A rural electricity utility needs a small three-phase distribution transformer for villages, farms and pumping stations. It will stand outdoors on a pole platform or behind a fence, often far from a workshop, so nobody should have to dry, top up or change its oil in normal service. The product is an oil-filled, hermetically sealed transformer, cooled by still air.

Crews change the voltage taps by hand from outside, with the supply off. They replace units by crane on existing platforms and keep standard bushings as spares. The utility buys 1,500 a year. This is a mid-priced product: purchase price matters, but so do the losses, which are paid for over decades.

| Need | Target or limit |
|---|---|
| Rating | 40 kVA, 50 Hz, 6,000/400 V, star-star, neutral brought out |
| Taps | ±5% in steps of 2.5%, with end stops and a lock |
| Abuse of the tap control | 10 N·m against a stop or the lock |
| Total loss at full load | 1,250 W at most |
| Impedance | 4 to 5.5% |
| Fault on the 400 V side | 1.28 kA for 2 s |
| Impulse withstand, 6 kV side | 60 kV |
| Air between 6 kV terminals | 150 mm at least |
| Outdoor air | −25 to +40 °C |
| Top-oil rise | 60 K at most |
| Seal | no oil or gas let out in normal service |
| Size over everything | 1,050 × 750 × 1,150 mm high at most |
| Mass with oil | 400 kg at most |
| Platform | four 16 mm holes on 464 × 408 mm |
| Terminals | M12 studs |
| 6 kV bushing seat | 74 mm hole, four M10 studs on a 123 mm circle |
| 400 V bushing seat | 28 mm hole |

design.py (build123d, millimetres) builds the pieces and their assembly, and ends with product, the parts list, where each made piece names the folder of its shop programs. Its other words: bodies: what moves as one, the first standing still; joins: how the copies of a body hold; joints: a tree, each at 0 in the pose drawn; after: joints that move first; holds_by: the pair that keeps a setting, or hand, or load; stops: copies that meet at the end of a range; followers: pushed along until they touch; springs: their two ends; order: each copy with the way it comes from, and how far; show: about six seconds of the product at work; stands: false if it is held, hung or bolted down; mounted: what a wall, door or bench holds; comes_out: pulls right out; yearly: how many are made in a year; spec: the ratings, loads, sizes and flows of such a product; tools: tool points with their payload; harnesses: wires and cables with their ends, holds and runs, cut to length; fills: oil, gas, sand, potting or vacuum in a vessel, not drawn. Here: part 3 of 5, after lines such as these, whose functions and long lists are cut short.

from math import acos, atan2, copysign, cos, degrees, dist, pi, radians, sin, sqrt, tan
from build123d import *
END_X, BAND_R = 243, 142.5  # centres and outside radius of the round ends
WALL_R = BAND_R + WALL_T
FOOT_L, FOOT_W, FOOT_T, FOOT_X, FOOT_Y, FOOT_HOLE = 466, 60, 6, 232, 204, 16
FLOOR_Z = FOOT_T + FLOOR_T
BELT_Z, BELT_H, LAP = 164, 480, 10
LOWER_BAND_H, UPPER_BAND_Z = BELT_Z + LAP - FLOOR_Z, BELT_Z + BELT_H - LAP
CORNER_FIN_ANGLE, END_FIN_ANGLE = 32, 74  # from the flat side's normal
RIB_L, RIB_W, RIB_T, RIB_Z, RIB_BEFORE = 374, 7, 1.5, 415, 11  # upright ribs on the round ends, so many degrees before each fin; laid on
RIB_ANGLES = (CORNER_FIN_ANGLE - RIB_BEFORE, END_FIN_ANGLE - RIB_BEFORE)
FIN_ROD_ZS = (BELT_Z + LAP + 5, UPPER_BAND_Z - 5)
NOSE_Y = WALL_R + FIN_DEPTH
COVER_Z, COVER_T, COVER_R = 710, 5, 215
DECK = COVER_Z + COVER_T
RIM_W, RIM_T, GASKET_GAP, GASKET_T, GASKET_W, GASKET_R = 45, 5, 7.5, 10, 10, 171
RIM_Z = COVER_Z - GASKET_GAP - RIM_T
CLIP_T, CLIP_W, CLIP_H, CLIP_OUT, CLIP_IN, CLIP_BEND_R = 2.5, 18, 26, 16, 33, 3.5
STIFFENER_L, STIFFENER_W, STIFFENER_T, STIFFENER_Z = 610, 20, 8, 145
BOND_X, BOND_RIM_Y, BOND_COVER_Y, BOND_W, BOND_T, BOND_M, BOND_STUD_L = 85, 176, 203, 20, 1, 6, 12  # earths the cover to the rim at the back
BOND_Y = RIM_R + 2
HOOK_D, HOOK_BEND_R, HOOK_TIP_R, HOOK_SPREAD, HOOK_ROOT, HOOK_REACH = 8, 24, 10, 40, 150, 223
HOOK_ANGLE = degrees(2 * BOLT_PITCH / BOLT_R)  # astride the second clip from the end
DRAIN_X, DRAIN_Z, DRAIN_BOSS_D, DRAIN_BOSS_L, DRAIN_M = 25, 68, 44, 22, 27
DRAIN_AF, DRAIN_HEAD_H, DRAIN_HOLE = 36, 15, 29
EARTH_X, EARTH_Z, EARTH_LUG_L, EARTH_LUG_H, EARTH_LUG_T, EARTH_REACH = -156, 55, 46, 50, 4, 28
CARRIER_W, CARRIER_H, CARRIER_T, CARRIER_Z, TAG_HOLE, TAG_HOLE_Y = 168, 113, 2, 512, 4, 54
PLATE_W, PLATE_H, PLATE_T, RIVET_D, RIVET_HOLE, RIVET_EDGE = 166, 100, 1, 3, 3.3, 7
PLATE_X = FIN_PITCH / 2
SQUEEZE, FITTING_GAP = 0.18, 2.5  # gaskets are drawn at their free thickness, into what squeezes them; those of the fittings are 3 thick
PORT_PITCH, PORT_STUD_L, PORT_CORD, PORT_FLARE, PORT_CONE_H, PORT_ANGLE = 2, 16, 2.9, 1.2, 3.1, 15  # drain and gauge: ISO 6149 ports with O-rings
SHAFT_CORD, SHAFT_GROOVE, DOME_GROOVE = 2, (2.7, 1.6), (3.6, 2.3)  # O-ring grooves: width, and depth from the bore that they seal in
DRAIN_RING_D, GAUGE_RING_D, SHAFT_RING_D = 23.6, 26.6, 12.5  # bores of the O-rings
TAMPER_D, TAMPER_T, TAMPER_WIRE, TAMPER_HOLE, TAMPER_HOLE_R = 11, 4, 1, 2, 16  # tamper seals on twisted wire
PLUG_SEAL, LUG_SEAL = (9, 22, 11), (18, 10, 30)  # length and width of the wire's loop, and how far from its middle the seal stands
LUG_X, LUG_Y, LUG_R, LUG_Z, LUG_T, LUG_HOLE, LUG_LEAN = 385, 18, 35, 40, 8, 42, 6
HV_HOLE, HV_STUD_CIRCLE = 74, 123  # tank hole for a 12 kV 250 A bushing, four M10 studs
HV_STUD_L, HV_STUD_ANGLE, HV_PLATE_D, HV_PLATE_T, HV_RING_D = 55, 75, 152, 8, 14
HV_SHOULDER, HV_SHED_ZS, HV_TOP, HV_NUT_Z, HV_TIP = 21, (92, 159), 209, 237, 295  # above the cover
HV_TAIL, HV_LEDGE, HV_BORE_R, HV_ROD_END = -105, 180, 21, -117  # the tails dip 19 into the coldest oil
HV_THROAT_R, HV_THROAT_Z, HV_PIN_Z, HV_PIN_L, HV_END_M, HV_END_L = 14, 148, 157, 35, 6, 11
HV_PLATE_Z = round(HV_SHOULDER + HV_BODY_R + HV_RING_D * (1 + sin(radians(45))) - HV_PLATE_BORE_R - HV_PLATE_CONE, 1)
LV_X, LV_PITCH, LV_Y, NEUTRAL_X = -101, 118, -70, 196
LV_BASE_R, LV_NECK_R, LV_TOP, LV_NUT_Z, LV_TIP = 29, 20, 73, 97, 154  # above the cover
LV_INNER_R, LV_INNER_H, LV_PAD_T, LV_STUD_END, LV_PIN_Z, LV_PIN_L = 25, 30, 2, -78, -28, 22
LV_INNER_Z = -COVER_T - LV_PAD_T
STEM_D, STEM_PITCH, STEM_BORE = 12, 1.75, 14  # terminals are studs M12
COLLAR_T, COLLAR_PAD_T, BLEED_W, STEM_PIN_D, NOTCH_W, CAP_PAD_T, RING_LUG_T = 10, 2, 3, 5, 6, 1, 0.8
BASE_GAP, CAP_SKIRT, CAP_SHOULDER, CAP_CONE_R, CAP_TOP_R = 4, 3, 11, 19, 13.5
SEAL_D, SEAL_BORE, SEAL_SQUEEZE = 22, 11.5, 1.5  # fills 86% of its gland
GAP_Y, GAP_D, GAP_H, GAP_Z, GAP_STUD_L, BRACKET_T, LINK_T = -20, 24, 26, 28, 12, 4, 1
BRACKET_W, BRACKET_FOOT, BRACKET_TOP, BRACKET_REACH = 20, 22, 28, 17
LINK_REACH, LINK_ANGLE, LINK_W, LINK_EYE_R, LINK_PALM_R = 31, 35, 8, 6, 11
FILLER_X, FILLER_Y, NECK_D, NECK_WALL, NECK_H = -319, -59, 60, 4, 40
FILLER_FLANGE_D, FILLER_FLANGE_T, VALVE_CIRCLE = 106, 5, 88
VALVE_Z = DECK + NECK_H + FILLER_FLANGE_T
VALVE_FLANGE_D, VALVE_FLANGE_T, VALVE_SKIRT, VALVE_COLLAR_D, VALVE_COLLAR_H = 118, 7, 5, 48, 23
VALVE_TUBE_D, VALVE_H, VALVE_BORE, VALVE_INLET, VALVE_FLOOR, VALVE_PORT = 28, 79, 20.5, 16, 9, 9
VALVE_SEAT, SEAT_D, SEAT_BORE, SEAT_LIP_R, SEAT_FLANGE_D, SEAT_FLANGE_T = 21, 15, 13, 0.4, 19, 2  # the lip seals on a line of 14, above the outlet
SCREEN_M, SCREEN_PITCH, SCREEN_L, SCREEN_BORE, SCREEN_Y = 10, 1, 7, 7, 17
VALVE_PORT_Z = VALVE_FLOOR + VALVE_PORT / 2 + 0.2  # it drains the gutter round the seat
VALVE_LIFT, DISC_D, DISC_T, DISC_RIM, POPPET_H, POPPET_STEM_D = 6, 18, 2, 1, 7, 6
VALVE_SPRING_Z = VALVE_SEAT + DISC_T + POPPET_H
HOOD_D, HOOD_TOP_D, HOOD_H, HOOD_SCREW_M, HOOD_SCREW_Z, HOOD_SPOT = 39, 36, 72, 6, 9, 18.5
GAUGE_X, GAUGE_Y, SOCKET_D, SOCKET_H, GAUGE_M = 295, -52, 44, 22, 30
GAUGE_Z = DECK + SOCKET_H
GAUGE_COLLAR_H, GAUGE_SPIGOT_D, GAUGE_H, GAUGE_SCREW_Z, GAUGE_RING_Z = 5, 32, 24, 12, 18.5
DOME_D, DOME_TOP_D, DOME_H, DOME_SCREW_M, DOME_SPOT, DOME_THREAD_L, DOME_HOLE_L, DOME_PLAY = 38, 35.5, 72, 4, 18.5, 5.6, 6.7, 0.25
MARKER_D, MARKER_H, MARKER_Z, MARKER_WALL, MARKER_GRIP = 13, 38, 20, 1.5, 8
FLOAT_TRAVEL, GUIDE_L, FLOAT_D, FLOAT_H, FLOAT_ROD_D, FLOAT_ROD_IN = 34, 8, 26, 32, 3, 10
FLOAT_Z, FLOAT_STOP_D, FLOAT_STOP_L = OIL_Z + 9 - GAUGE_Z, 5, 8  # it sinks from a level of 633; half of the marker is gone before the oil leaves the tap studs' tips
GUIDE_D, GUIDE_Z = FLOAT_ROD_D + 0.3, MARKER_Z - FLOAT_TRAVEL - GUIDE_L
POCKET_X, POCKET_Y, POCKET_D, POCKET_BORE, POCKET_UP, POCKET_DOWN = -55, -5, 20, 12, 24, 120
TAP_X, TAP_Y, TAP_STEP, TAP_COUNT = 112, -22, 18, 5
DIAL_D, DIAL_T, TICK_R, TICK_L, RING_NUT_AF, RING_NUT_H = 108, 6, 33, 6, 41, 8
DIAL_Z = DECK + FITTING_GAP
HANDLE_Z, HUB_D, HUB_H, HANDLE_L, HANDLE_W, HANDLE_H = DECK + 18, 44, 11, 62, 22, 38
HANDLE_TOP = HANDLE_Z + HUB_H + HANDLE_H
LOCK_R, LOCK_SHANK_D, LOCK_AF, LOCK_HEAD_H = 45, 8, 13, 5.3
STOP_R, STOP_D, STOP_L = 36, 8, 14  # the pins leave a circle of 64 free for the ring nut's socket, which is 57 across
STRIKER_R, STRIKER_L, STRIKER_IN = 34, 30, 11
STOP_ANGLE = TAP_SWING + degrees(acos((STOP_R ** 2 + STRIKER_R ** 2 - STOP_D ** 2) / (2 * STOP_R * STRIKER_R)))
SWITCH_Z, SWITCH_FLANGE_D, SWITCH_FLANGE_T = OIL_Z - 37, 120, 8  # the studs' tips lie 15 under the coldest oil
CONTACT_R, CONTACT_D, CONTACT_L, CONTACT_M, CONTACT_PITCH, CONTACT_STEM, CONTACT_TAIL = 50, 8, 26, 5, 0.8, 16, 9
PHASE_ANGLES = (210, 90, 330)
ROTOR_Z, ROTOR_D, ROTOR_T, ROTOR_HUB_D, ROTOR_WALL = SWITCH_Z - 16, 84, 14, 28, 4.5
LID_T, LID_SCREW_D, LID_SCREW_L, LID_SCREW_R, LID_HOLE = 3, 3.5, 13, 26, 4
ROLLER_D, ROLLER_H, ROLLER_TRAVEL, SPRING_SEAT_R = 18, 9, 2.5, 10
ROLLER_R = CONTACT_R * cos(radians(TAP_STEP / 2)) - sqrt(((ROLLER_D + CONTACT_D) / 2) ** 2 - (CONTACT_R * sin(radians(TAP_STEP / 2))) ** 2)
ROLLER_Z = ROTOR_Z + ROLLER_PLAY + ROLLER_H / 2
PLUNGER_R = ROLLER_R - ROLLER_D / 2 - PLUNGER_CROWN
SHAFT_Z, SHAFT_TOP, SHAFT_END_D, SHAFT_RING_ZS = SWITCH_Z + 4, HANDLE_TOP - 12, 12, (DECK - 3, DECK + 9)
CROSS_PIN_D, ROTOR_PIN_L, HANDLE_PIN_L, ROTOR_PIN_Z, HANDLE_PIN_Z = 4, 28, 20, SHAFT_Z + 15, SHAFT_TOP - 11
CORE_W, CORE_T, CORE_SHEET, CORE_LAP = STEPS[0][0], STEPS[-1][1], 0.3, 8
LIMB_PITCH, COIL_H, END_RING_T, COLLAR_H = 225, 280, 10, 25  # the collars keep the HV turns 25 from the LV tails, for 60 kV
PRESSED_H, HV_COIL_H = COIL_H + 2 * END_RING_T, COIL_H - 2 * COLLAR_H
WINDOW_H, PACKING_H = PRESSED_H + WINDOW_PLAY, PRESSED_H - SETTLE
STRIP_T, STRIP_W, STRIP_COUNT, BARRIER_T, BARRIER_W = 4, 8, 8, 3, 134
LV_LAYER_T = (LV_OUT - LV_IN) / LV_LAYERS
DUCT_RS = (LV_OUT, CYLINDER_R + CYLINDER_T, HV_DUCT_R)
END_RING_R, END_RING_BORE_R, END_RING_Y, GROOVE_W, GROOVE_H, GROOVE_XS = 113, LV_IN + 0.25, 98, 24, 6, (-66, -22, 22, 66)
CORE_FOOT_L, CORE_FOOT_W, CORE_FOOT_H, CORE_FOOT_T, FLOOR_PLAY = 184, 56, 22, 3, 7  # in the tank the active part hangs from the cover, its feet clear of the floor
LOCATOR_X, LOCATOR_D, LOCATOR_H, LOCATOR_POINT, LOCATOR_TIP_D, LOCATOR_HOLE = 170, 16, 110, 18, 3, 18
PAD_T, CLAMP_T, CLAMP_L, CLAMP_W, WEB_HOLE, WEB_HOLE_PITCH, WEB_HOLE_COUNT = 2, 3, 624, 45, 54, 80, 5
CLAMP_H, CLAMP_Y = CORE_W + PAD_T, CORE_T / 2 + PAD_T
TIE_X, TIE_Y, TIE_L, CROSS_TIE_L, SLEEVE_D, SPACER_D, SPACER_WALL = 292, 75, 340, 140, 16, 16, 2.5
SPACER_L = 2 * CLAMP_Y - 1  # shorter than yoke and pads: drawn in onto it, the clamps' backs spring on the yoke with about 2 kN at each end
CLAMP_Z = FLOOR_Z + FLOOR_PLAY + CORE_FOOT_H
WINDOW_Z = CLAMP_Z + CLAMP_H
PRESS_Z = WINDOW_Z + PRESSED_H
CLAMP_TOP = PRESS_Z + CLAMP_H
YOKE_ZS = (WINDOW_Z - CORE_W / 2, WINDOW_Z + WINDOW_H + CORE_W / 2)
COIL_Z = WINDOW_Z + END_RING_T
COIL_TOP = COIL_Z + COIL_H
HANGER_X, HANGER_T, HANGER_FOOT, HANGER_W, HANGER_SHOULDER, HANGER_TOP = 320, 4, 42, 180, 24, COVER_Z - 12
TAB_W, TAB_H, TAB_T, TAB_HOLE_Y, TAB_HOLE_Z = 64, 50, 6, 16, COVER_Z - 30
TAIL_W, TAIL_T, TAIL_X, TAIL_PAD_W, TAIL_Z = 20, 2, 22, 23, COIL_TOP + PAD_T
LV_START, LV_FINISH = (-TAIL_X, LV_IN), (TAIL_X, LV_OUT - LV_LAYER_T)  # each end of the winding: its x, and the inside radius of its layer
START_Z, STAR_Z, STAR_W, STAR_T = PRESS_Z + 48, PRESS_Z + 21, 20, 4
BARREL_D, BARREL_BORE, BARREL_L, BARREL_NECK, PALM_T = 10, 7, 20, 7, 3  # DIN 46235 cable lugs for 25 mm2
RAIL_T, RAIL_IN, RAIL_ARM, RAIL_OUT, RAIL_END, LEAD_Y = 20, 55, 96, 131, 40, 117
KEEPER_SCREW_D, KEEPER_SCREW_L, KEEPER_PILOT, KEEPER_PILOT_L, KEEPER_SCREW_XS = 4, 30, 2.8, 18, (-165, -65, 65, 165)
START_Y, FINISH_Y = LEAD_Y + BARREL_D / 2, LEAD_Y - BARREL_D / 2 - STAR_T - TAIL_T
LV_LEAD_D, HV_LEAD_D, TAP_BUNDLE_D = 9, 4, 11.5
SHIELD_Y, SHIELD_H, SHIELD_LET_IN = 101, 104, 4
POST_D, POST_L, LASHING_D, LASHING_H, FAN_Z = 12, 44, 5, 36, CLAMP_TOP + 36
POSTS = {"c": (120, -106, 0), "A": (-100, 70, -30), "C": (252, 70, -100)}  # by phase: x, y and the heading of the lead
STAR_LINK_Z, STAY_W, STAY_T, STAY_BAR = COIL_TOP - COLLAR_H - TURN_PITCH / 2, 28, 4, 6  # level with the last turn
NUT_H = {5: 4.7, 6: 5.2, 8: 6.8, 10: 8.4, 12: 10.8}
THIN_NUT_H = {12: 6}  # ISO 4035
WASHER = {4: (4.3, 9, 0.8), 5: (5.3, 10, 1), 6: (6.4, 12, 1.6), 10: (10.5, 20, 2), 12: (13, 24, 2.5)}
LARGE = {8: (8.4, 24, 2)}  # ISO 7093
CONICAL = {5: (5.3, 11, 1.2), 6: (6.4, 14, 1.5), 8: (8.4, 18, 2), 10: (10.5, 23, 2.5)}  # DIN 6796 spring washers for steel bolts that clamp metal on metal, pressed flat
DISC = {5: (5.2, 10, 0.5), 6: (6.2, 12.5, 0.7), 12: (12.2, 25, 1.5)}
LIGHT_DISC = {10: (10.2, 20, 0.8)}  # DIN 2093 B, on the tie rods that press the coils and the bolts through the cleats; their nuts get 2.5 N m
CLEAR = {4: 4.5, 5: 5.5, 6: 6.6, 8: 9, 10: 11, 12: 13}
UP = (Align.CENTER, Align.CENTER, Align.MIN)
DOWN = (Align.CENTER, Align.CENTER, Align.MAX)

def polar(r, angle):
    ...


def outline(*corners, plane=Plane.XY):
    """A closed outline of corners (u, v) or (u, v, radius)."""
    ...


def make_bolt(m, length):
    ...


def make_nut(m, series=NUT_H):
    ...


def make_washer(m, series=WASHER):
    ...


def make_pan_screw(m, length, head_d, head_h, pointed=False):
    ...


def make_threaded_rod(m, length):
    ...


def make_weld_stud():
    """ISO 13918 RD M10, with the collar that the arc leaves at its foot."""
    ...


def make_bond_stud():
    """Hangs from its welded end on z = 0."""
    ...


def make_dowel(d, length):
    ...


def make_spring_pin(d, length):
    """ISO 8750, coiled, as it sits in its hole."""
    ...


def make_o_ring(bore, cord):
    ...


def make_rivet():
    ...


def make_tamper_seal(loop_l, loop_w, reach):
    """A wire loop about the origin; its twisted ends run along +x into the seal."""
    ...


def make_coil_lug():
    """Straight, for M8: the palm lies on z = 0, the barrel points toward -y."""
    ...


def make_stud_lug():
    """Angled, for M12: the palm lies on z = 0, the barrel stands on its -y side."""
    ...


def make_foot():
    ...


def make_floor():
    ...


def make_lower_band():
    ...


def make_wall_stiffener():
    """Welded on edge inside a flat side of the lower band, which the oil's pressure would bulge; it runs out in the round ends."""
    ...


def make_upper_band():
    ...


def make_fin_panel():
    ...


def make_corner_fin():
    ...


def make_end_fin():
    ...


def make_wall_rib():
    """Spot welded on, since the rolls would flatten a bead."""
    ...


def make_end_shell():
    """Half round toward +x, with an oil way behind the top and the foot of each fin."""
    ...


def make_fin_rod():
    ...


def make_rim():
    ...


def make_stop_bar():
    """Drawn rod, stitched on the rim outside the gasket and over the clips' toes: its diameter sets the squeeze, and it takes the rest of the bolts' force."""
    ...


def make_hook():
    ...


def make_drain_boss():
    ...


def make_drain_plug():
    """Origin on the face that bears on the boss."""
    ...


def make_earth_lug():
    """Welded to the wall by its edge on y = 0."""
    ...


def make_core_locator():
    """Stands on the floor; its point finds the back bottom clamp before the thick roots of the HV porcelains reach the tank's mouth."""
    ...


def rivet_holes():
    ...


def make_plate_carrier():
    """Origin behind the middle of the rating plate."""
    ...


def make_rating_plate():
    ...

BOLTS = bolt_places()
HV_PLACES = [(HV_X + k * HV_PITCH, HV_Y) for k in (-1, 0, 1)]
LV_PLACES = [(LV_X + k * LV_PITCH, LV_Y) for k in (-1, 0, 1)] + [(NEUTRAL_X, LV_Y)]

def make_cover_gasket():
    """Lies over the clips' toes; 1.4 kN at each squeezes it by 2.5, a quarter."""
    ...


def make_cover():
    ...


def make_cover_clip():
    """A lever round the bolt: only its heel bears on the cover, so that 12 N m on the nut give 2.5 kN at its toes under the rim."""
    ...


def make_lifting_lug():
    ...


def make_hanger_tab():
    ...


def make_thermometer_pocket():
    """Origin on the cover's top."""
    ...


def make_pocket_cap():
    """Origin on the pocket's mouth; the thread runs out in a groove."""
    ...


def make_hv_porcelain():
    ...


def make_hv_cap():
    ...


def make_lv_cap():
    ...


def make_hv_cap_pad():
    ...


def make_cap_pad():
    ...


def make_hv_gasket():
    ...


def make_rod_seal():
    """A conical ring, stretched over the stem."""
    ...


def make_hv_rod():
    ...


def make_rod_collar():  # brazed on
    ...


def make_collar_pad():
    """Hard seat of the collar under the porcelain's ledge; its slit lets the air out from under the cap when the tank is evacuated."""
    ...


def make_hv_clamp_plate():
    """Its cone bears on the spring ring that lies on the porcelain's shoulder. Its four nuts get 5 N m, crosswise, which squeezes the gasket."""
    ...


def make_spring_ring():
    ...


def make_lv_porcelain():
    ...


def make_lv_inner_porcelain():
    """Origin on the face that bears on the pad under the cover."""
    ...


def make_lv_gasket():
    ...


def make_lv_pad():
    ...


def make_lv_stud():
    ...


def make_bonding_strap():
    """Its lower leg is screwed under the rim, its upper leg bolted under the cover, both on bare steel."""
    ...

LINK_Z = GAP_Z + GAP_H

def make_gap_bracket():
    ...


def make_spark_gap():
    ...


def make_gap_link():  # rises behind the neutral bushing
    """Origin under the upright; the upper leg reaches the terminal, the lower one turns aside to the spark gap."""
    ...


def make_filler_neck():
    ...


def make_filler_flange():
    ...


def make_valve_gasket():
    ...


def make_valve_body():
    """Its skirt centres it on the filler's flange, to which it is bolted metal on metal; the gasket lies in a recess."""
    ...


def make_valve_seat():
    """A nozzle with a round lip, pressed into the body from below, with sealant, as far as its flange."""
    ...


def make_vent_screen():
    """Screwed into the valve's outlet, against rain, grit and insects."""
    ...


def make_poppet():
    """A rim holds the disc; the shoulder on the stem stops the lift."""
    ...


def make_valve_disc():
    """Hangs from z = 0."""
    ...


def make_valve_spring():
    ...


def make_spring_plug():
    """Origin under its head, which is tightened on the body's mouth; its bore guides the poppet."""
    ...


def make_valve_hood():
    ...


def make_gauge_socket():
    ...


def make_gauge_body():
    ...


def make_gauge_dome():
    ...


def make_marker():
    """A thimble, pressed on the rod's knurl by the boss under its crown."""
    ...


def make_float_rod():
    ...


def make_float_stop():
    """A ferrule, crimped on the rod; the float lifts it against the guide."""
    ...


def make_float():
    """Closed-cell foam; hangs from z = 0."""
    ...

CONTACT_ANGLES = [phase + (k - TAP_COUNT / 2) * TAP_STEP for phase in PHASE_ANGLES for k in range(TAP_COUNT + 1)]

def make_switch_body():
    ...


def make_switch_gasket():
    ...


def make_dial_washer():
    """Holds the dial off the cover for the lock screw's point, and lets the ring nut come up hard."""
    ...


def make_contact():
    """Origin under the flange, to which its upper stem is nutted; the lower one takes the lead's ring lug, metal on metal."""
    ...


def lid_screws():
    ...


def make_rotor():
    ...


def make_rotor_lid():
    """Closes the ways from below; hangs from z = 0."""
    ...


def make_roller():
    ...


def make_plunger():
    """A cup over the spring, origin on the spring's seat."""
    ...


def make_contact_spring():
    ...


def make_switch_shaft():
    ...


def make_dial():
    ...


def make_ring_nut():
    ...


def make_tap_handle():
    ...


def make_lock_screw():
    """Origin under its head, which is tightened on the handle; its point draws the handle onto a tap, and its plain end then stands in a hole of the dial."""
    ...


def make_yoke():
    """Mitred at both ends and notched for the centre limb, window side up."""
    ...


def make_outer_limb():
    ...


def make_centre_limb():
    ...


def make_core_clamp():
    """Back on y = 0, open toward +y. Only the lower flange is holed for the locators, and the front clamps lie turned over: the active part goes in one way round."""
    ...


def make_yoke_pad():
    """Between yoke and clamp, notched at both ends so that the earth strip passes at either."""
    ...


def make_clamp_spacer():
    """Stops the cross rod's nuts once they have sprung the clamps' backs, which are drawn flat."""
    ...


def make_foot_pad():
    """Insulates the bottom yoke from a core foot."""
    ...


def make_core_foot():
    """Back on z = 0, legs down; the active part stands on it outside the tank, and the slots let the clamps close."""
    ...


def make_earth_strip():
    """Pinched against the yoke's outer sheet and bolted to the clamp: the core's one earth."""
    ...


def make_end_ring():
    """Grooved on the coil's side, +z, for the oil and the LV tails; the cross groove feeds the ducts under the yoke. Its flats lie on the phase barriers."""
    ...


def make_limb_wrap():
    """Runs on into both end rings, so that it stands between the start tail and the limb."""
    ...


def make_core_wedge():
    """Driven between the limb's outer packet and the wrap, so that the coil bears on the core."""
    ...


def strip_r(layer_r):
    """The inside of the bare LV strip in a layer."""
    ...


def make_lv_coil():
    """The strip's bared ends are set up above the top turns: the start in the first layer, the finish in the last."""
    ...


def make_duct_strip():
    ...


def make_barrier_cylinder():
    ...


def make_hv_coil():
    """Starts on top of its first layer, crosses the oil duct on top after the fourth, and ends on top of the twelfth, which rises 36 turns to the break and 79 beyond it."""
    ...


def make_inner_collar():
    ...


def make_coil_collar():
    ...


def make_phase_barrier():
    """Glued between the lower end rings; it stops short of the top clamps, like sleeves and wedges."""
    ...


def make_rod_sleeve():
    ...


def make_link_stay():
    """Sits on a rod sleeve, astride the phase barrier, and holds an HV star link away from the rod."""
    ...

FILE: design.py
def coil_tail(x, layer_r, reach, hole_z):
    """Welded on a raised end of the LV winding, whose curve its root follows: out along -y above the other turns, then up to its bolt."""
    t, height = TAIL_T, hole_z + 12 - TAIL_Z
    with BuildPart() as part:
        extrude(outline((0, 0), (0, t), (-reach, t, 2 * t), (-reach, height), (-reach - t, height), (-reach - t, 0, 3 * t), plane=Plane.YZ), TAIL_W / 2, both=True)
        with Locations((-x, 0)):
            Hole(strip_r(layer_r))
        with Locations(Plane.XZ.offset(reach)), Locations((0, hole_z - TAIL_Z)):
            Hole(CLEAR[8] / 2)
    return part.part


def make_start_tail():
    return coil_tail(*LV_START, START_Y, START_Z)


def make_finish_tail():
    return coil_tail(*LV_FINISH, FINISH_Y, STAR_Z)


def tail_pad(x, layer_r):
    """Pushed under a welded tail as far as the raised end: it carries the tail, and parts it from the turns that it crosses."""
    with BuildPart() as part:
        with BuildSketch():
            Rectangle(TAIL_PAD_W, END_RING_Y, align=(Align.CENTER, Align.MAX))
            with Locations((-x, 0)):
                Circle(layer_r + LV_LAYER_T, mode=Mode.SUBTRACT)
        extrude(amount=PAD_T)
    return part.part


def make_start_pad():
    return tail_pad(*LV_START)


def make_finish_pad():
    return tail_pad(*LV_FINISH)


def make_star_bar():
    with BuildPart() as part:
        with BuildSketch(), Locations((TAIL_X, 0)):
            RectangleRounded(2 * LIMB_PITCH + TAIL_W + 8, STAR_W, 3)
        extrude(amount=STAR_T)
        with Locations((TAIL_X, 0)), GridLocations(LIMB_PITCH, 0, 3, 1):
            Hole(CLEAR[8] / 2)
    return part.part


LV_RAIL_BOLTS, HV_RAIL_BOLTS = (-LIMB_PITCH / 2, LIMB_PITCH), (-LIMB_PITCH, LIMB_PITCH)
LV_LEAD_XS = (*[k * LIMB_PITCH - TAIL_X for k in (-1, 0, 1)], LIMB_PITCH + TAIL_X)
HV_LEAD_XS, TAP_LEAD_XS = ([k * LIMB_PITCH + side * TAIL_X for k in (-1, 0, 1)] for side in (-1, 1))
LV_CLEAT_LEADS = [(x, LV_LEAD_D) for x in LV_LEAD_XS]
HV_CLEAT_LEADS = [(x, TAP_BUNDLE_D) for x in TAP_LEAD_XS] + [(x, HV_LEAD_D) for x in HV_LEAD_XS]
SHIELD_L = 2 * (LIMB_PITCH + RAIL_END)


def rail_board(bolts, posts):
    """A wooden rail on the -y side of the top clamp, as far out as the middle of the leads; an arm reaches past the earth strip."""
    start, end, tip = bolts[0] - RAIL_END, bolts[1] + RAIL_END, -LIMB_PITCH - RAIL_END
    arm = [(tip, -RAIL_ARM, 5), (start, -RAIL_ARM, 8)] * (tip < start)
    with BuildPart() as part:
        extrude(outline((tip, -LEAD_Y), *arm, (start, -RAIL_IN, 5), (end, -RAIL_IN, 5), (end, -LEAD_Y)), RAIL_T, dir=(0, 0, 1))
        with Locations(*[(x, -TIE_Y) for x in bolts]):
            Hole(CLEAR[10] / 2)
        with Locations(*[(POSTS[net][0], -abs(POSTS[net][1])) for net in posts]):
            Hole(POST_D / 2 + 0.05)
    return part.part


def keeper_board():
    """The strip that is screwed onto a rail's edge once the leads lie in it."""
    end = LIMB_PITCH + RAIL_END
    with BuildPart() as part:
        extrude(outline((-end, -RAIL_OUT, 5), (end, -RAIL_OUT, 5), (end, -LEAD_Y), (-end, -LEAD_Y)), RAIL_T)
    return part.part


def cleat_half(board, leads):
    """Rail or keeper, with its half of the seat (x, d) of each lead, and its part of the screws' holes."""
    with BuildPart() as part:
        add(board)
        for x, d in leads:
            with Locations((x, -LEAD_Y)):
                Hole(d / 2)
        with Locations(Plane.XZ.offset(RAIL_OUT)), Locations(*[(x, RAIL_T / 2) for x in KEEPER_SCREW_XS]):
            CounterSinkHole(CLEAR[KEEPER_SCREW_D] / 2, KEEPER_SCREW_D, RAIL_OUT - LEAD_Y, counter_sink_angle=90)
            Hole(KEEPER_PILOT / 2, RAIL_OUT - LEAD_Y + KEEPER_PILOT_L)
    return part.part


def make_lv_cleat():
    return cleat_half(rail_board(LV_RAIL_BOLTS, "c"), LV_CLEAT_LEADS)


def make_lv_keeper():
    return cleat_half(keeper_board(), LV_CLEAT_LEADS)


def make_hv_keeper():
    return cleat_half(keeper_board(), HV_CLEAT_LEADS)


def make_hv_cleat():
    """Lies turned over, with the groove for the shield downward."""
    with BuildPart() as part:
        add(cleat_half(rail_board(HV_RAIL_BOLTS, "AC"), HV_CLEAT_LEADS))
        with Locations((0, -SHIELD_Y, RAIL_T)):
            Box(SHIELD_L, BARRIER_T, SHIELD_LET_IN, align=DOWN, mode=Mode.SUBTRACT)
    return part.part


def make_lead_shield():
    """Hangs between the HV leads and the edges of the top clamp; its upper edge lies on y = 0."""
    half = SHIELD_L / 2
    with BuildPart() as part:
        extrude(outline((-half, 0), (-half, -SHIELD_H, 12), (half, -SHIELD_H, 12), (half, 0)), BARRIER_T / 2, both=True)
    return part.part


def make_lead_post():
    """A dowel in a cleat rail; a long lead is lashed onto its top through the cross hole."""
    with BuildPart() as part:
        Cylinder(POST_D / 2, POST_L, align=UP)
        with Locations(Plane.XZ), Locations((0, LASHING_H)):
            Hole(LASHING_D / 2)
    return part.part


# Places
SIDES = (-1, 1)
FRONT, BACK, FLIP, OUTWARD = Rot(90, 0, 0), Rot(-90, 0, 0), Rot(180, 0, 0), Rot(0, 90, 0)  # a piece's +z toward -y, +y, -z, +x
HALVES = (Rot(0, 0, 0), Rot(0, 0, 180))
LIMB_XS = (-LIMB_PITCH, 0, LIMB_PITCH)
HV_AT = [Pos(x, y, DECK) for x, y in HV_PLACES]
LV_AT = [Pos(x, y, DECK) for x, y in LV_PLACES]
HV_STUDS = [at * Pos(*polar(HV_STUD_CIRCLE / 2, HV_STUD_ANGLE + 90 * k)) for at in HV_AT for k in range(4)]
TERMINALS = [at * Pos(0, 0, HV_NUT_Z) for at in HV_AT] + [at * Pos(0, 0, LV_NUT_Z) for at in LV_AT]
STACK = WASHER[12][2] + NUT_H[12]
TOP_TERMINALS = [at * Pos(0, 0, STACK + LINK_T * (at is TERMINALS[-1])) for at in TERMINALS]
LV_UNDER = [at * Pos(0, 0, LV_INNER_Z - LV_INNER_H) * FLIP for at in LV_AT]
STUD_LUGS = [at * Pos(0, 0, STACK) * Rot(0, 0, degrees(atan2(lead_x - x, -LEAD_Y - y))) for at, (x, y), lead_x in zip(LV_UNDER, LV_PLACES, LV_LEAD_XS)]
PLAIN_SEATS, LUG_SEATS = [*TERMINALS, *TOP_TERMINALS, *LV_UNDER], [at * Pos(0, 0, PALM_T) for at in STUD_LUGS]
DRAIN_AT = Pos(DRAIN_X, -BAND_R, DRAIN_Z) * FRONT
PLUG_AT = DRAIN_AT * Pos(0, 0, DRAIN_BOSS_L) * Rot(0, 0, 60)
EARTH_AT = Pos(EARTH_X, -BAND_R - EARTH_REACH, EARTH_Z) * OUTWARD
PLATE_AT = Pos(PLATE_X, -NOSE_Y, CARRIER_Z + PLATE_H / 2 + 1) * FRONT
BOND_RIM_AT, BOND_COVER_AT = (Pos(BOND_X, y, z - BOND_T) * FLIP for y, z in ((BOND_RIM_Y, RIM_Z), (BOND_COVER_Y, COVER_Z)))
CLIPS = [Pos(x, y, COVER_Z - CLIP_H) * Rot(0, 0, angle) for x, y, angle in BOLTS]
GAP_AT = Pos(NEUTRAL_X, GAP_Y, DECK)
GAP_SEATS = (GAP_AT * Pos(0, 0, GAP_Z - BRACKET_T) * FLIP, GAP_AT * Pos(0, 0, LINK_Z + LINK_T))
VALVE_AT = Pos(FILLER_X, FILLER_Y, VALVE_Z)
VALVE_BOLTS = [VALVE_AT * Pos(*polar(VALVE_CIRCLE / 2, 90 * k)) for k in range(4)]
HOOD_SEAT = VALVE_AT * Pos(0, -HOOD_SPOT, VALVE_COLLAR_H + HOOD_SCREW_Z) * FRONT  # a washer keeps the screw's tip out of the poppet's bore
GAUGE_AT = Pos(GAUGE_X, GAUGE_Y, GAUGE_Z)
TAP_AT = Pos(TAP_X, TAP_Y, 0)
CONTACTS = [TAP_AT * Pos(*polar(CONTACT_R, angle), SWITCH_Z) for angle in CONTACT_ANGLES]
POCKETS = [TAP_AT * Rot(0, 0, angle) * Pos(0, 0, ROLLER_Z) for angle in PHASE_ANGLES]
COLLARS = [Pos(x, 0, z) for z in (COIL_Z, COIL_TOP - COLLAR_H) for x in LIMB_XS]
CLAMP_ZS = (CLAMP_Z + CLAMP_H / 2, PRESS_Z + CLAMP_H / 2)
TIES = [(sx * LIMB_PITCH / 2, sy * TIE_Y) for sx in SIDES for sy in SIDES]
CROSS_TIES = [(sx * TIE_X, z) for z in CLAMP_ZS for sx in SIDES]
TIE_ENDS = [Pos(x, y, WINDOW_Z - CLAMP_T) * FLIP for x, y in TIES] + [Pos(x, y, PRESS_Z + CLAMP_T) for x, y in TIES]
CROSS_ENDS = [Pos(x, s * (CLAMP_Y + CLAMP_T), z) * (BACK if s > 0 else FRONT) for x, z in CROSS_TIES for s in SIDES]
FOOT_BOLTS = [(sx * LIMB_PITCH, sy * TIE_Y) for sx in SIDES for sy in SIDES]
HANGER_BOLTS = [(sx * TIE_X, sy * TIE_Y) for sx in SIDES for sy in SIDES]
TAB_BOLTS = [half * Pos(HANGER_X, s * TAB_HOLE_Y, TAB_HOLE_Z) * OUTWARD for half in HALVES[::-1] for s in SIDES]
RAIL_BOLTS = [(x, -TIE_Y) for x in LV_RAIL_BOLTS] + [(x, TIE_Y) for x in HV_RAIL_BOLTS]
FRAME_SEATS = [Pos(x, y, CLAMP_TOP - CLAMP_T) * FLIP for x, y in (*HANGER_BOLTS, (-LIMB_PITCH, -TIE_Y))] + [at * Pos(0, 0, -HANGER_T) * FLIP for at in TAB_BOLTS]
RAIL_SEATS = [Pos(x, y, CLAMP_TOP - CLAMP_T) * FLIP for x, y in RAIL_BOLTS]
STAR_FACE = -FINISH_Y - TAIL_T - STAR_T
COIL_LUGS = [Pos(x - TAIL_X, -START_Y, START_Z) * BACK for x in LIMB_XS] + [Pos(LV_LEAD_XS[-1], STAR_FACE, STAR_Z) * HALVES[1] * BACK]
SPREAD_T = LARGE[8][2]  # a large washer or a lug's palm lies on each outer face of aluminium: 10 kN press it with under 40 MPa
LEAD_JOINTS = [(x - TAIL_X, -START_Y - TAIL_T - SPREAD_T, START_Z, SPREAD_T + TAIL_T + PALM_T) for x in LIMB_XS]
LEAD_JOINTS += [(x + TAIL_X, STAR_FACE - t, STAR_Z, t + STAR_T + TAIL_T + SPREAD_T) for x, t in zip(LIMB_XS[::-1], (PALM_T, SPREAD_T, SPREAD_T))]
SPREADERS = [Pos(x, y, z) * BACK for x, y, z, _ in LEAD_JOINTS[:3] + LEAD_JOINTS[4:]] + [Pos(x, -FINISH_Y, z) * BACK for x, _, z, _ in LEAD_JOINTS[3:]]
CONTACT_SEATS = [at * Pos(0, 0, SWITCH_FLANGE_T) for at in CONTACTS] + [at * Pos(0, 0, -CONTACT_L - RING_LUG_T) * FLIP for at in CONTACTS]
ROD_SEATS = [at * Pos(0, 0, HV_ROD_END - RING_LUG_T) * FLIP for at in HV_AT]
CLEATS = (Pos(0, 0, CLAMP_TOP), Pos(0, 0, CLAMP_TOP + RAIL_T) * FLIP)


def round_end_places(angle):
    """Where a fin stands on the four quarters of the round ends."""
    return [half * Pos(END_X, 0, BELT_Z) * Rot(0, 0, -a) * Pos(0, WALL_R) for half in HALVES for a in (angle, 180 - angle)]


def on_washer(m, seats):
    return [at * Pos(0, 0, WASHER[m][2]) for at in seats]


def on_disc(m, seats):
    """Where the nuts stand that bear on a disc spring over a plain washer."""
    return [at * Pos(0, 0, DISC[m][2]) for at in on_washer(m, seats)]


def copies(piece, *places):
    return [place * piece for place in places]


if __name__ == "__main__":
    nut10, nut12, washer10, washer12 = make_nut(10), make_nut(12), make_washer(10), make_washer(12)
    conical10, on_conical10 = make_washer(10, CONICAL), Pos(0, 0, CONICAL[10][2])
    disc10, on_disc10 = make_washer(10, LIGHT_DISC), Pos(0, 0, LIGHT_DISC[10][2])
    assembly = Compound(children=[
        Pos(0, 0, FOOT_T) * make_floor(),  # Floor-1
        *copies(make_foot(), *[Pos(s * FOOT_X, 0, 0) for s in SIDES]),  # Foot
        *copies(make_core_locator(), *[Pos(s * LOCATOR_X, TIE_Y, FLOOR_Z) for s in SIDES]),  # Core locator
        Pos(0, 0, FLOOR_Z) * make_lower_band(),  # Lower band-1
        *copies(make_wall_stiffener(), *[half * Pos(0, 0, STIFFENER_Z) for half in HALVES]),  # Wall stiffener
        *copies(make_fin_panel(), *[half * Pos(0, BAND_R, BELT_Z) for half in HALVES]),  # Fin panel
        *copies(make_end_shell(), *[half * Pos(END_X, 0, BELT_Z) for half in HALVES]),  # End shell
        *copies(make_corner_fin(), *round_end_places(CORNER_FIN_ANGLE)),  # Corner fin
        *copies(make_end_fin(), *round_end_places(END_FIN_ANGLE)),  # End fin
        *copies(make_wall_rib(), *[at * Pos(0, 0, RIB_Z - BELT_Z) * BACK for angle in RIB_ANGLES for at in round_end_places(angle)]),  # Wall rib
        Pos(0, 0, UPPER_BAND_Z) * make_upper_band(),  # Upper band-1
        Pos(0, 0, RIM_Z) * make_rim(),  # Rim-1

        Pos(0, 0, COVER_Z - GASKET_GAP / 2) * make_stop_bar(),  # Stop bar-1
        Pos(BOND_X, BOND_RIM_Y, RIM_Z) * make_bond_stud(),  # Bond stud-1
        *copies(make_fin_rod(), *[half * Pos(0, 0, z) for half in HALVES[::-1] for z in FIN_ROD_ZS]),  # Fin rod
        *copies(make_hook(), *[half * Pos(END_X, 0, RIM_Z - HOOK_D / 2) * Rot(0, 0, -s * HOOK_ANGLE) for half in HALVES for s in SIDES]),  # Hook
        DRAIN_AT * make_drain_boss(),  # Drain boss-1
        DRAIN_AT * Pos(0, 0, DRAIN_BOSS_L - PORT_CORD / 2) * make_o_ring(DRAIN_RING_D, PORT_CORD),  # Drain O-ring-1
        PLUG_AT * make_drain_plug(),  # Drain plug-1
        PLUG_AT * Pos(TAMPER_HOLE_R, 0, (DRAIN_HEAD_H + PLUG_SEAL[0]) / 2) * Rot(0, -90, 0) * make_tamper_seal(*PLUG_SEAL),  # Plug seal-1
        EARTH_AT * Pos(0, EARTH_REACH) * make_earth_lug(),  # Earth lug-1
        EARTH_AT * Pos(0, 0, -WASHER[12][2]) * FLIP * make_bolt(12, 45),  # Earth bolt-1
        *copies(washer12, *[EARTH_AT * Pos(0, 0, z) for z in (-WASHER[12][2], EARTH_LUG_T, EARTH_LUG_T + STACK)]),  # Earth washer
        *copies(nut12, *[EARTH_AT * Pos(0, 0, EARTH_LUG_T + WASHER[12][2] + k * STACK) for k in (0, 1)]),  # Earth nut
        PLATE_AT * make_plate_carrier(),  # Plate carrier-1
        PLATE_AT * Pos(0, 0, CARRIER_T) * make_rating_plate(),  # Rating plate-1
        *copies(make_rivet(), *[PLATE_AT * at * Pos(0, 0, CARRIER_T + PLATE_T) for at in rivet_holes()]),  # Rivet
        Pos(0, 0, COVER_Z - GASKET_GAP) * make_cover_gasket(),  # Cover gasket-1
        Pos(0, 0, COVER_Z) * make_cover(),  # Cover-1
        *copies(make_weld_stud(), *HV_STUDS),  # Weld stud
        *copies(make_cover_clip(), *CLIPS),  # Cover clip
        *copies(make_bolt(10, 45), *[at * Pos(0, 0, CLIP_H + COVER_T) for at in CLIPS]),  # Cover bolt
        *copies(washer10, *[at * FLIP for at in CLIPS]),  # Cover washer
        *copies(nut10, *[at * FLIP * Pos(0, 0, WASHER[10][2]) for at in CLIPS]),  # Cover nut
        Pos(BOND_X, BOND_Y, RIM_Z - BOND_T) * HALVES[1] * make_bonding_strap(),  # Bonding strap-1
        *copies(make_washer(BOND_M, CONICAL), BOND_RIM_AT, BOND_COVER_AT),  # Bond washer
        Pos(BOND_X, BOND_COVER_Y, DECK) * make_bolt(BOND_M, 16),  # Bond bolt-1
        *copies(make_nut(BOND_M), *[at * Pos(0, 0, CONICAL[BOND_M][2]) for at in (BOND_RIM_AT, BOND_COVER_AT)]),  # Bond nut
        *copies(make_lifting_lug(), *[half * Pos(LUG_X, -LUG_Y, DECK) * FRONT for half in HALVES]),  # Lifting lug
        Pos(LUG_X + (LUG_HOLE + LUG_SEAL[0] - TAMPER_WIRE) / 2, -LUG_Y, DECK + LUG_Z) * HALVES[1] * make_tamper_seal(*LUG_SEAL),  # Lug seal-1
        *copies(make_hanger_tab(), *[half * Pos(HANGER_X, 0, COVER_Z) * Rot(0, 0, 90) * FRONT for half in HALVES[::-1]]),  # Hanger tab
        Pos(POCKET_X, POCKET_Y, DECK) * make_thermometer_pocket(),  # Thermometer pocket-1
        Pos(POCKET_X, POCKET_Y, DECK + POCKET_UP) * make_pocket_cap(),  # Pocket cap-1
        *copies(make_hv_gasket(), *[at * Pos(0, 0, BASE_GAP / 2) for at in HV_AT]),  # HV gasket
        *copies(make_hv_porcelain(), *HV_AT),  # HV porcelain
        *copies(make_spring_ring(), *[at * Pos(0, 0, HV_SHOULDER + HV_RING_D / 2) for at in HV_AT]),  # Spring ring
        *copies(make_hv_clamp_plate(), *[at * Pos(0, 0, HV_PLATE_Z) for at in HV_AT]),  # HV clamp plate
        *copies(washer10, *[at * Pos(0, 0, HV_PLATE_Z + HV_PLATE_T) for at in HV_STUDS]),  # Clamp plate washer
        *copies(nut10, *[at * Pos(0, 0, HV_PLATE_Z + HV_PLATE_T + WASHER[10][2]) for at in HV_STUDS]),  # Clamp plate nut
        *copies(make_hv_rod(), *HV_AT),  # HV rod
        *copies(make_washer(HV_END_M), *ROD_SEATS),  # Rod plain washer
        *copies(make_washer(HV_END_M, DISC), *on_washer(HV_END_M, ROD_SEATS)),  # Rod washer
        *copies(make_nut(HV_END_M), *on_disc(HV_END_M, ROD_SEATS)),  # Rod nut
        *copies(make_dowel(STEM_PIN_D, HV_PIN_L), *[at * Pos(-HV_PIN_L / 2, 0, HV_PIN_Z) * OUTWARD for at in HV_AT]),  # Rod pin
        *copies(make_rod_collar(), *[at * Pos(0, 0, HV_LEDGE - COLLAR_PAD_T - COLLAR_T) for at in HV_AT]),  # Rod collar
        *copies(make_collar_pad(), *[at * Pos(0, 0, HV_LEDGE - COLLAR_PAD_T) for at in HV_AT]),  # Collar pad
        *copies(make_rod_seal(), *[at * Pos(0, 0, z - SEAL_SQUEEZE / 2) for z, row in ((HV_TOP, HV_AT), (LV_TOP, LV_AT)) for at in row]),  # Rod seal
        *copies(make_hv_cap_pad(), *[at * Pos(0, 0, HV_TOP) for at in HV_AT]),  # HV cap pad
        *copies(make_hv_cap(), *[at * Pos(0, 0, HV_TOP) for at in HV_AT]),  # HV cap
        *copies(make_lv_gasket(), *[at * Pos(0, 0, BASE_GAP / 2) for at in LV_AT]),  # LV gasket
        *copies(make_lv_porcelain(), *LV_AT),  # LV porcelain
        *copies(make_cap_pad(), *[at * Pos(0, 0, LV_TOP) for at in LV_AT]),  # Cap pad
        *copies(make_lv_cap(), *[at * Pos(0, 0, LV_TOP) for at in LV_AT]),  # LV cap
        *copies(make_lv_pad(), *[at * Pos(0, 0, LV_INNER_Z) for at in LV_AT]),  # LV pad
        *copies(make_lv_inner_porcelain(), *[at * Pos(0, 0, LV_INNER_Z) for at in LV_AT]),  # LV inner porcelain
        *copies(make_lv_stud(), *LV_AT),  # LV stud
        *copies(make_dowel(STEM_PIN_D, LV_PIN_L), *[at * Pos(-LV_PIN_L / 2, 0, LV_PIN_Z) * OUTWARD for at in LV_AT]),  # Stud pin
        *copies(make_stud_lug(), *STUD_LUGS),  # Stud lug
        *copies(washer12, *PLAIN_SEATS, *LUG_SEATS),  # Terminal washer
        *copies(make_washer(STEM_D, DISC), *on_washer(STEM_D, LUG_SEATS)),  # Lug washer
        *copies(nut12, *on_washer(STEM_D, PLAIN_SEATS), *on_disc(STEM_D, LUG_SEATS)),  # Terminal nut
        *copies(make_nut(STEM_D, THIN_NUT_H), *[at * Pos(0, 0, NUT_H[STEM_D]) for at in on_disc(STEM_D, LUG_SEATS)]),  # Lug lock nut
        GAP_AT * Pos(0, BRACKET_REACH, 0) * make_gap_bracket(),  # Gap bracket-1
        GAP_AT * Pos(0, 0, GAP_Z) * make_spark_gap(),  # Spark gap-1
        LV_AT[-1] * Rot(0, 0, -LINK_ANGLE) * Pos(0, LINK_REACH, LINK_Z) * make_gap_link(),  # Gap link-1
        *copies(make_washer(6, CONICAL), *GAP_SEATS),  # Gap washer
        *copies(make_nut(6), *[at * Pos(0, 0, CONICAL[6][2]) for at in GAP_SEATS]),  # Gap nut
        Pos(FILLER_X, FILLER_Y, DECK) * make_filler_neck(),  # Filler neck-1
        Pos(FILLER_X, FILLER_Y, DECK + NECK_H) * make_filler_flange(),  # Filler flange-1
        VALVE_AT * Pos(0, 0, FITTING_GAP / 2) * make_valve_gasket(),  # Valve gasket-1
        VALVE_AT * make_valve_body(),  # Valve body-1
        VALVE_AT * make_valve_seat(),  # Valve seat-1
        VALVE_AT * Pos(0, SCREEN_Y, VALVE_PORT_Z) * BACK * make_vent_screen(),  # Vent screen-1
        *copies(make_bolt(8, 25), *[at * Pos(0, 0, VALVE_FLANGE_T) for at in VALVE_BOLTS]),  # Valve bolt
        *copies(make_nut(8), *[at * Pos(0, 0, -FILLER_FLANGE_T - NUT_H[8]) for at in VALVE_BOLTS]),  # Valve nut
        VALVE_AT * Pos(0, 0, VALVE_SEAT + DISC_T) * make_valve_disc(),  # Valve disc-1
        VALVE_AT * Pos(0, 0, VALVE_SEAT + DISC_T) * make_poppet(),  # Poppet-1
        VALVE_AT * Pos(0, 0, VALVE_SPRING_Z) * make_valve_spring(),  # Valve spring-1
        VALVE_AT * Pos(0, 0, VALVE_H) * make_spring_plug(),  # Spring plug-1
        VALVE_AT * Pos(0, 0, VALVE_COLLAR_H) * make_valve_hood(),  # Valve hood-1
        HOOD_SEAT * make_washer(HOOD_SCREW_M),  # Hood washer-1
        HOOD_SEAT * Pos(0, 0, WASHER[HOOD_SCREW_M][2]) * make_pan_screw(HOOD_SCREW_M, 8, 12, 4.6),  # Hood screw-1
        Pos(GAUGE_X, GAUGE_Y, DECK) * make_gauge_socket(),  # Gauge socket-1
        GAUGE_AT * Pos(0, 0, -PORT_CORD / 2) * make_o_ring(GAUGE_RING_D, PORT_CORD),  # Socket O-ring-1
        GAUGE_AT * make_gauge_body(),  # Gauge body-1
        GAUGE_AT * Pos(0, 0, GAUGE_RING_Z) * make_o_ring(GAUGE_RING_D, PORT_CORD),  # Dome O-ring-1
        GAUGE_AT * Pos(0, 0, GAUGE_COLLAR_H) * make_gauge_dome(),  # Gauge dome-1
        GAUGE_AT * Pos(0, -DOME_SPOT, GAUGE_SCREW_Z) * FRONT * make_washer(DOME_SCREW_M),  # Dome washer-1
        GAUGE_AT * Pos(0, -DOME_SPOT - WASHER[DOME_SCREW_M][2], GAUGE_SCREW_Z) * FRONT * make_pan_screw(DOME_SCREW_M, 8, 8, 3.1),  # Dome screw-1
        GAUGE_AT * Pos(0, 0, MARKER_Z) * make_marker(),  # Marker-1
        GAUGE_AT * Pos(0, 0, FLOAT_Z - FLOAT_ROD_IN) * make_float_rod(),  # Float rod-1
        GAUGE_AT * Pos(0, 0, GUIDE_Z - FLOAT_STOP_L) * make_float_stop(),  # Float stop-1
        GAUGE_AT * Pos(0, 0, FLOAT_Z) * make_float(),  # Float-1
        TAP_AT * Pos(0, 0, SWITCH_Z) * make_switch_body(),  # Switch body-1
        TAP_AT * Pos(0, 0, COVER_Z - FITTING_GAP / 2) * make_switch_gasket(),  # Switch gasket-1
        TAP_AT * Pos(0, 0, DECK) * make_dial_washer(),  # Dial washer-1
        TAP_AT * Pos(0, 0, DIAL_Z) * make_dial(),  # Dial-1
        *copies(make_dowel(STOP_D, STOP_L), *[TAP_AT * Pos(*polar(STOP_R, -90 + s * STOP_ANGLE), DIAL_Z) for s in SIDES]),  # Stop pin
        TAP_AT * Pos(0, 0, DIAL_Z + DIAL_T) * make_ring_nut(),  # Ring nut-1
        *copies(make_contact(), *CONTACTS),  # Contact
        *copies(make_washer(CONTACT_M), *CONTACT_SEATS),  # Contact plain washer
        *copies(make_washer(CONTACT_M, DISC), *on_washer(CONTACT_M, CONTACT_SEATS)),  # Contact washer
        *copies(make_nut(CONTACT_M), *on_disc(CONTACT_M, CONTACT_SEATS)),  # Contact nut
        TAP_AT * Pos(0, 0, ROTOR_Z) * make_rotor(),  # Rotor-1
        TAP_AT * Pos(0, 0, ROTOR_Z) * make_rotor_lid(),  # Rotor lid-1
        *copies(make_pan_screw(LID_SCREW_D, LID_SCREW_L, 6.6, 2.9, pointed=True), *[TAP_AT * at * Pos(0, 0, ROTOR_Z - LID_T) * FLIP for at in lid_screws()]),  # Lid screw
        *copies(make_roller(), *[at * Pos(ROLLER_R, 0, 0) for at in POCKETS]),  # Roller
        *copies(make_plunger(), *[at * Pos(PLUNGER_R, 0, 0) * OUTWARD for at in POCKETS]),  # Plunger
        *copies(make_contact_spring(), *[at * Pos(SPRING_SEAT_R, 0, 0) * OUTWARD for at in POCKETS]),  # Contact spring
        TAP_AT * Pos(0, 0, SHAFT_Z) * make_switch_shaft(),  # Switch shaft-1
        *copies(make_o_ring(SHAFT_RING_D, SHAFT_CORD), *[TAP_AT * Pos(0, 0, z) for z in SHAFT_RING_ZS]),  # Shaft O-ring
        TAP_AT * Pos(-ROTOR_PIN_L / 2, 0, ROTOR_PIN_Z) * OUTWARD * make_spring_pin(CROSS_PIN_D, ROTOR_PIN_L),  # Rotor pin-1
        TAP_AT * Pos(0, 0, HANDLE_Z) * make_tap_handle(),  # Tap handle-1
        TAP_AT * Pos(0, -STRIKER_R, HANDLE_Z + HUB_H + STRIKER_IN - STRIKER_L) * make_dowel(STOP_D, STRIKER_L),  # Striker pin-1
        TAP_AT * Pos(-HANDLE_PIN_L / 2, 0, HANDLE_PIN_Z) * OUTWARD * make_spring_pin(CROSS_PIN_D, HANDLE_PIN_L),  # Handle pin-1
        TAP_AT * Pos(0, -LOCK_R, HANDLE_TOP) * make_lock_screw(),  # Lock screw-1
        *copies(make_core_foot(), *[Pos(s * LIMB_PITCH, 0, CLAMP_Z) for s in SIDES]),  # Core foot
        *copies(make_foot_pad(), *[Pos(s * LIMB_PITCH, 0, CLAMP_Z) for s in SIDES]),  # Foot pad
        *copies(make_yoke(), Pos(0, 0, YOKE_ZS[0]), Pos(0, 0, YOKE_ZS[1]) * FLIP),  # Yoke
        *copies(make_outer_limb(), *[half * Pos(LIMB_PITCH, 0, WINDOW_Z + WINDOW_H / 2) for half in HALVES[::-1]]),  # Outer limb
        Pos(0, 0, WINDOW_Z + WINDOW_H / 2) * make_centre_limb(),  # Centre limb-1
        *copies(make_yoke_pad(), *[Pos(0, s * (CLAMP_Y - PAD_T / 2), z) * turn for z, turn in zip(YOKE_ZS, (BACK, FRONT)) for s in SIDES]),  # Yoke pad
        *copies(make_core_clamp(), *[Pos(0, 0, z) * turn * Pos(0, CLAMP_Y) for z in CLAMP_ZS for turn in (FLIP, HALVES[0])]),  # Core clamp
        *copies(make_threaded_rod(10, TIE_L), *[Pos(x, y, WINDOW_Z + (PRESSED_H + TIE_L) / 2) for x, y in TIES]),  # Tie rod
        *copies(make_threaded_rod(10, CROSS_TIE_L), *[Pos(x, -CROSS_TIE_L / 2, z) * FRONT for x, z in CROSS_TIES]),  # Cross rod
        *copies(make_clamp_spacer(), *[Pos(x, SPACER_L / 2, z) * FRONT for x, z in CROSS_TIES]),  # Clamp spacer
        *copies(disc10, *TIE_ENDS, *RAIL_SEATS),  # Disc washer
        *copies(conical10, *CROSS_ENDS),  # Tie washer
        *copies(nut10, *[at * on_disc10 for at in TIE_ENDS], *[at * on_conical10 for at in CROSS_ENDS]),  # Tie nut
        *copies(make_rod_sleeve(), *[Pos(x, y, WINDOW_Z) for x, y in TIES]),  # Rod sleeve
        *copies(conical10, *[Pos(x, y, CLAMP_Z - CORE_FOOT_T) * FLIP for x, y in FOOT_BOLTS]),  # Foot washer
        *copies(make_bolt(10, 20), *[Pos(x, y, CLAMP_Z - CORE_FOOT_T) * FLIP * on_conical10 for x, y in FOOT_BOLTS]),  # Foot bolt
        *copies(nut10, *[Pos(x, y, CLAMP_Z + CLAMP_T) for x, y in FOOT_BOLTS]),  # Foot nut
        *copies(make_end_ring(), *[Pos(x, 0, WINDOW_Z) for x in LIMB_XS], *[Pos(x, 0, PRESS_Z) * FLIP for x in LIMB_XS]),  # End ring
        *copies(make_limb_wrap(), *[Pos(x, 0, WINDOW_Z) for x in LIMB_XS]),  # Limb wrap
        *copies(make_core_wedge(), *[Pos(x, 0, WINDOW_Z) * Rot(0, 0, s * 90) * Pos(CORE_T / 2, 0) for x in LIMB_XS for s in SIDES]),  # Core wedge
        *copies(make_lv_coil(), *[Pos(x, 0, COIL_Z) for x in LIMB_XS]),  # LV coil
        *copies(make_duct_strip(), *[Pos(x, 0, COIL_Z) * Rot(0, 0, (k + 0.5) * 360 / STRIP_COUNT) * Pos(r, 0) for x in LIMB_XS for r in DUCT_RS for k in range(STRIP_COUNT)]),  # Duct strip
        *copies(make_barrier_cylinder(), *[Pos(x, 0, COIL_Z) for x in LIMB_XS]),  # Barrier cylinder
        *copies(make_hv_coil(), *[Pos(x, 0, COIL_Z + COLLAR_H) for x in LIMB_XS]),  # HV coil
        *copies(make_inner_collar(), *COLLARS),  # Inner collar
        *copies(make_coil_collar(), *COLLARS),  # Coil collar
        *copies(make_phase_barrier(), *[Pos(s * LIMB_PITCH / 2, 0, WINDOW_Z) for s in SIDES]),  # Phase barrier
        *copies(make_link_stay(), *[Pos(s * LIMB_PITCH / 2, -TIE_Y, STAR_LINK_Z - HV_LEAD_D / 2 - STAY_T) * HALVES[1] for s in SIDES]),  # Link stay
        *copies(make_start_tail(), *[Pos(x - TAIL_X, 0, TAIL_Z) for x in LIMB_XS]),  # Start tail
        *copies(make_start_pad(), *[Pos(x - TAIL_X, 0, COIL_TOP) for x in LIMB_XS]),  # Start pad
        *copies(make_finish_tail(), *[Pos(x + TAIL_X, 0, TAIL_Z) for x in LIMB_XS]),  # Finish tail
        *copies(make_finish_pad(), *[Pos(x + TAIL_X, 0, COIL_TOP) for x in LIMB_XS]),  # Finish pad
        Pos(0, -FINISH_Y - TAIL_T, STAR_Z) * FRONT * make_star_bar(),  # Star bar-1
        *copies(make_coil_lug(), *COIL_LUGS),  # Coil lug
        *copies(make_bolt(8, 25), *[Pos(x, y, z) * FRONT for x, y, z, _ in LEAD_JOINTS]),  # Lead bolt
        *copies(make_washer(8, LARGE), *SPREADERS),  # Large washer
        *copies(make_washer(8, CONICAL), *[Pos(x, y + t, z) * BACK for x, y, z, t in LEAD_JOINTS]),  # Lead washer
        *copies(make_nut(8), *[Pos(x, y + t + CONICAL[8][2], z) * BACK for x, y, z, t in LEAD_JOINTS]),  # Lead nut
        HALVES[1] * Pos(LIMB_PITCH, CLAMP_Y, CLAMP_TOP) * make_earth_strip(),  # Earth strip-1
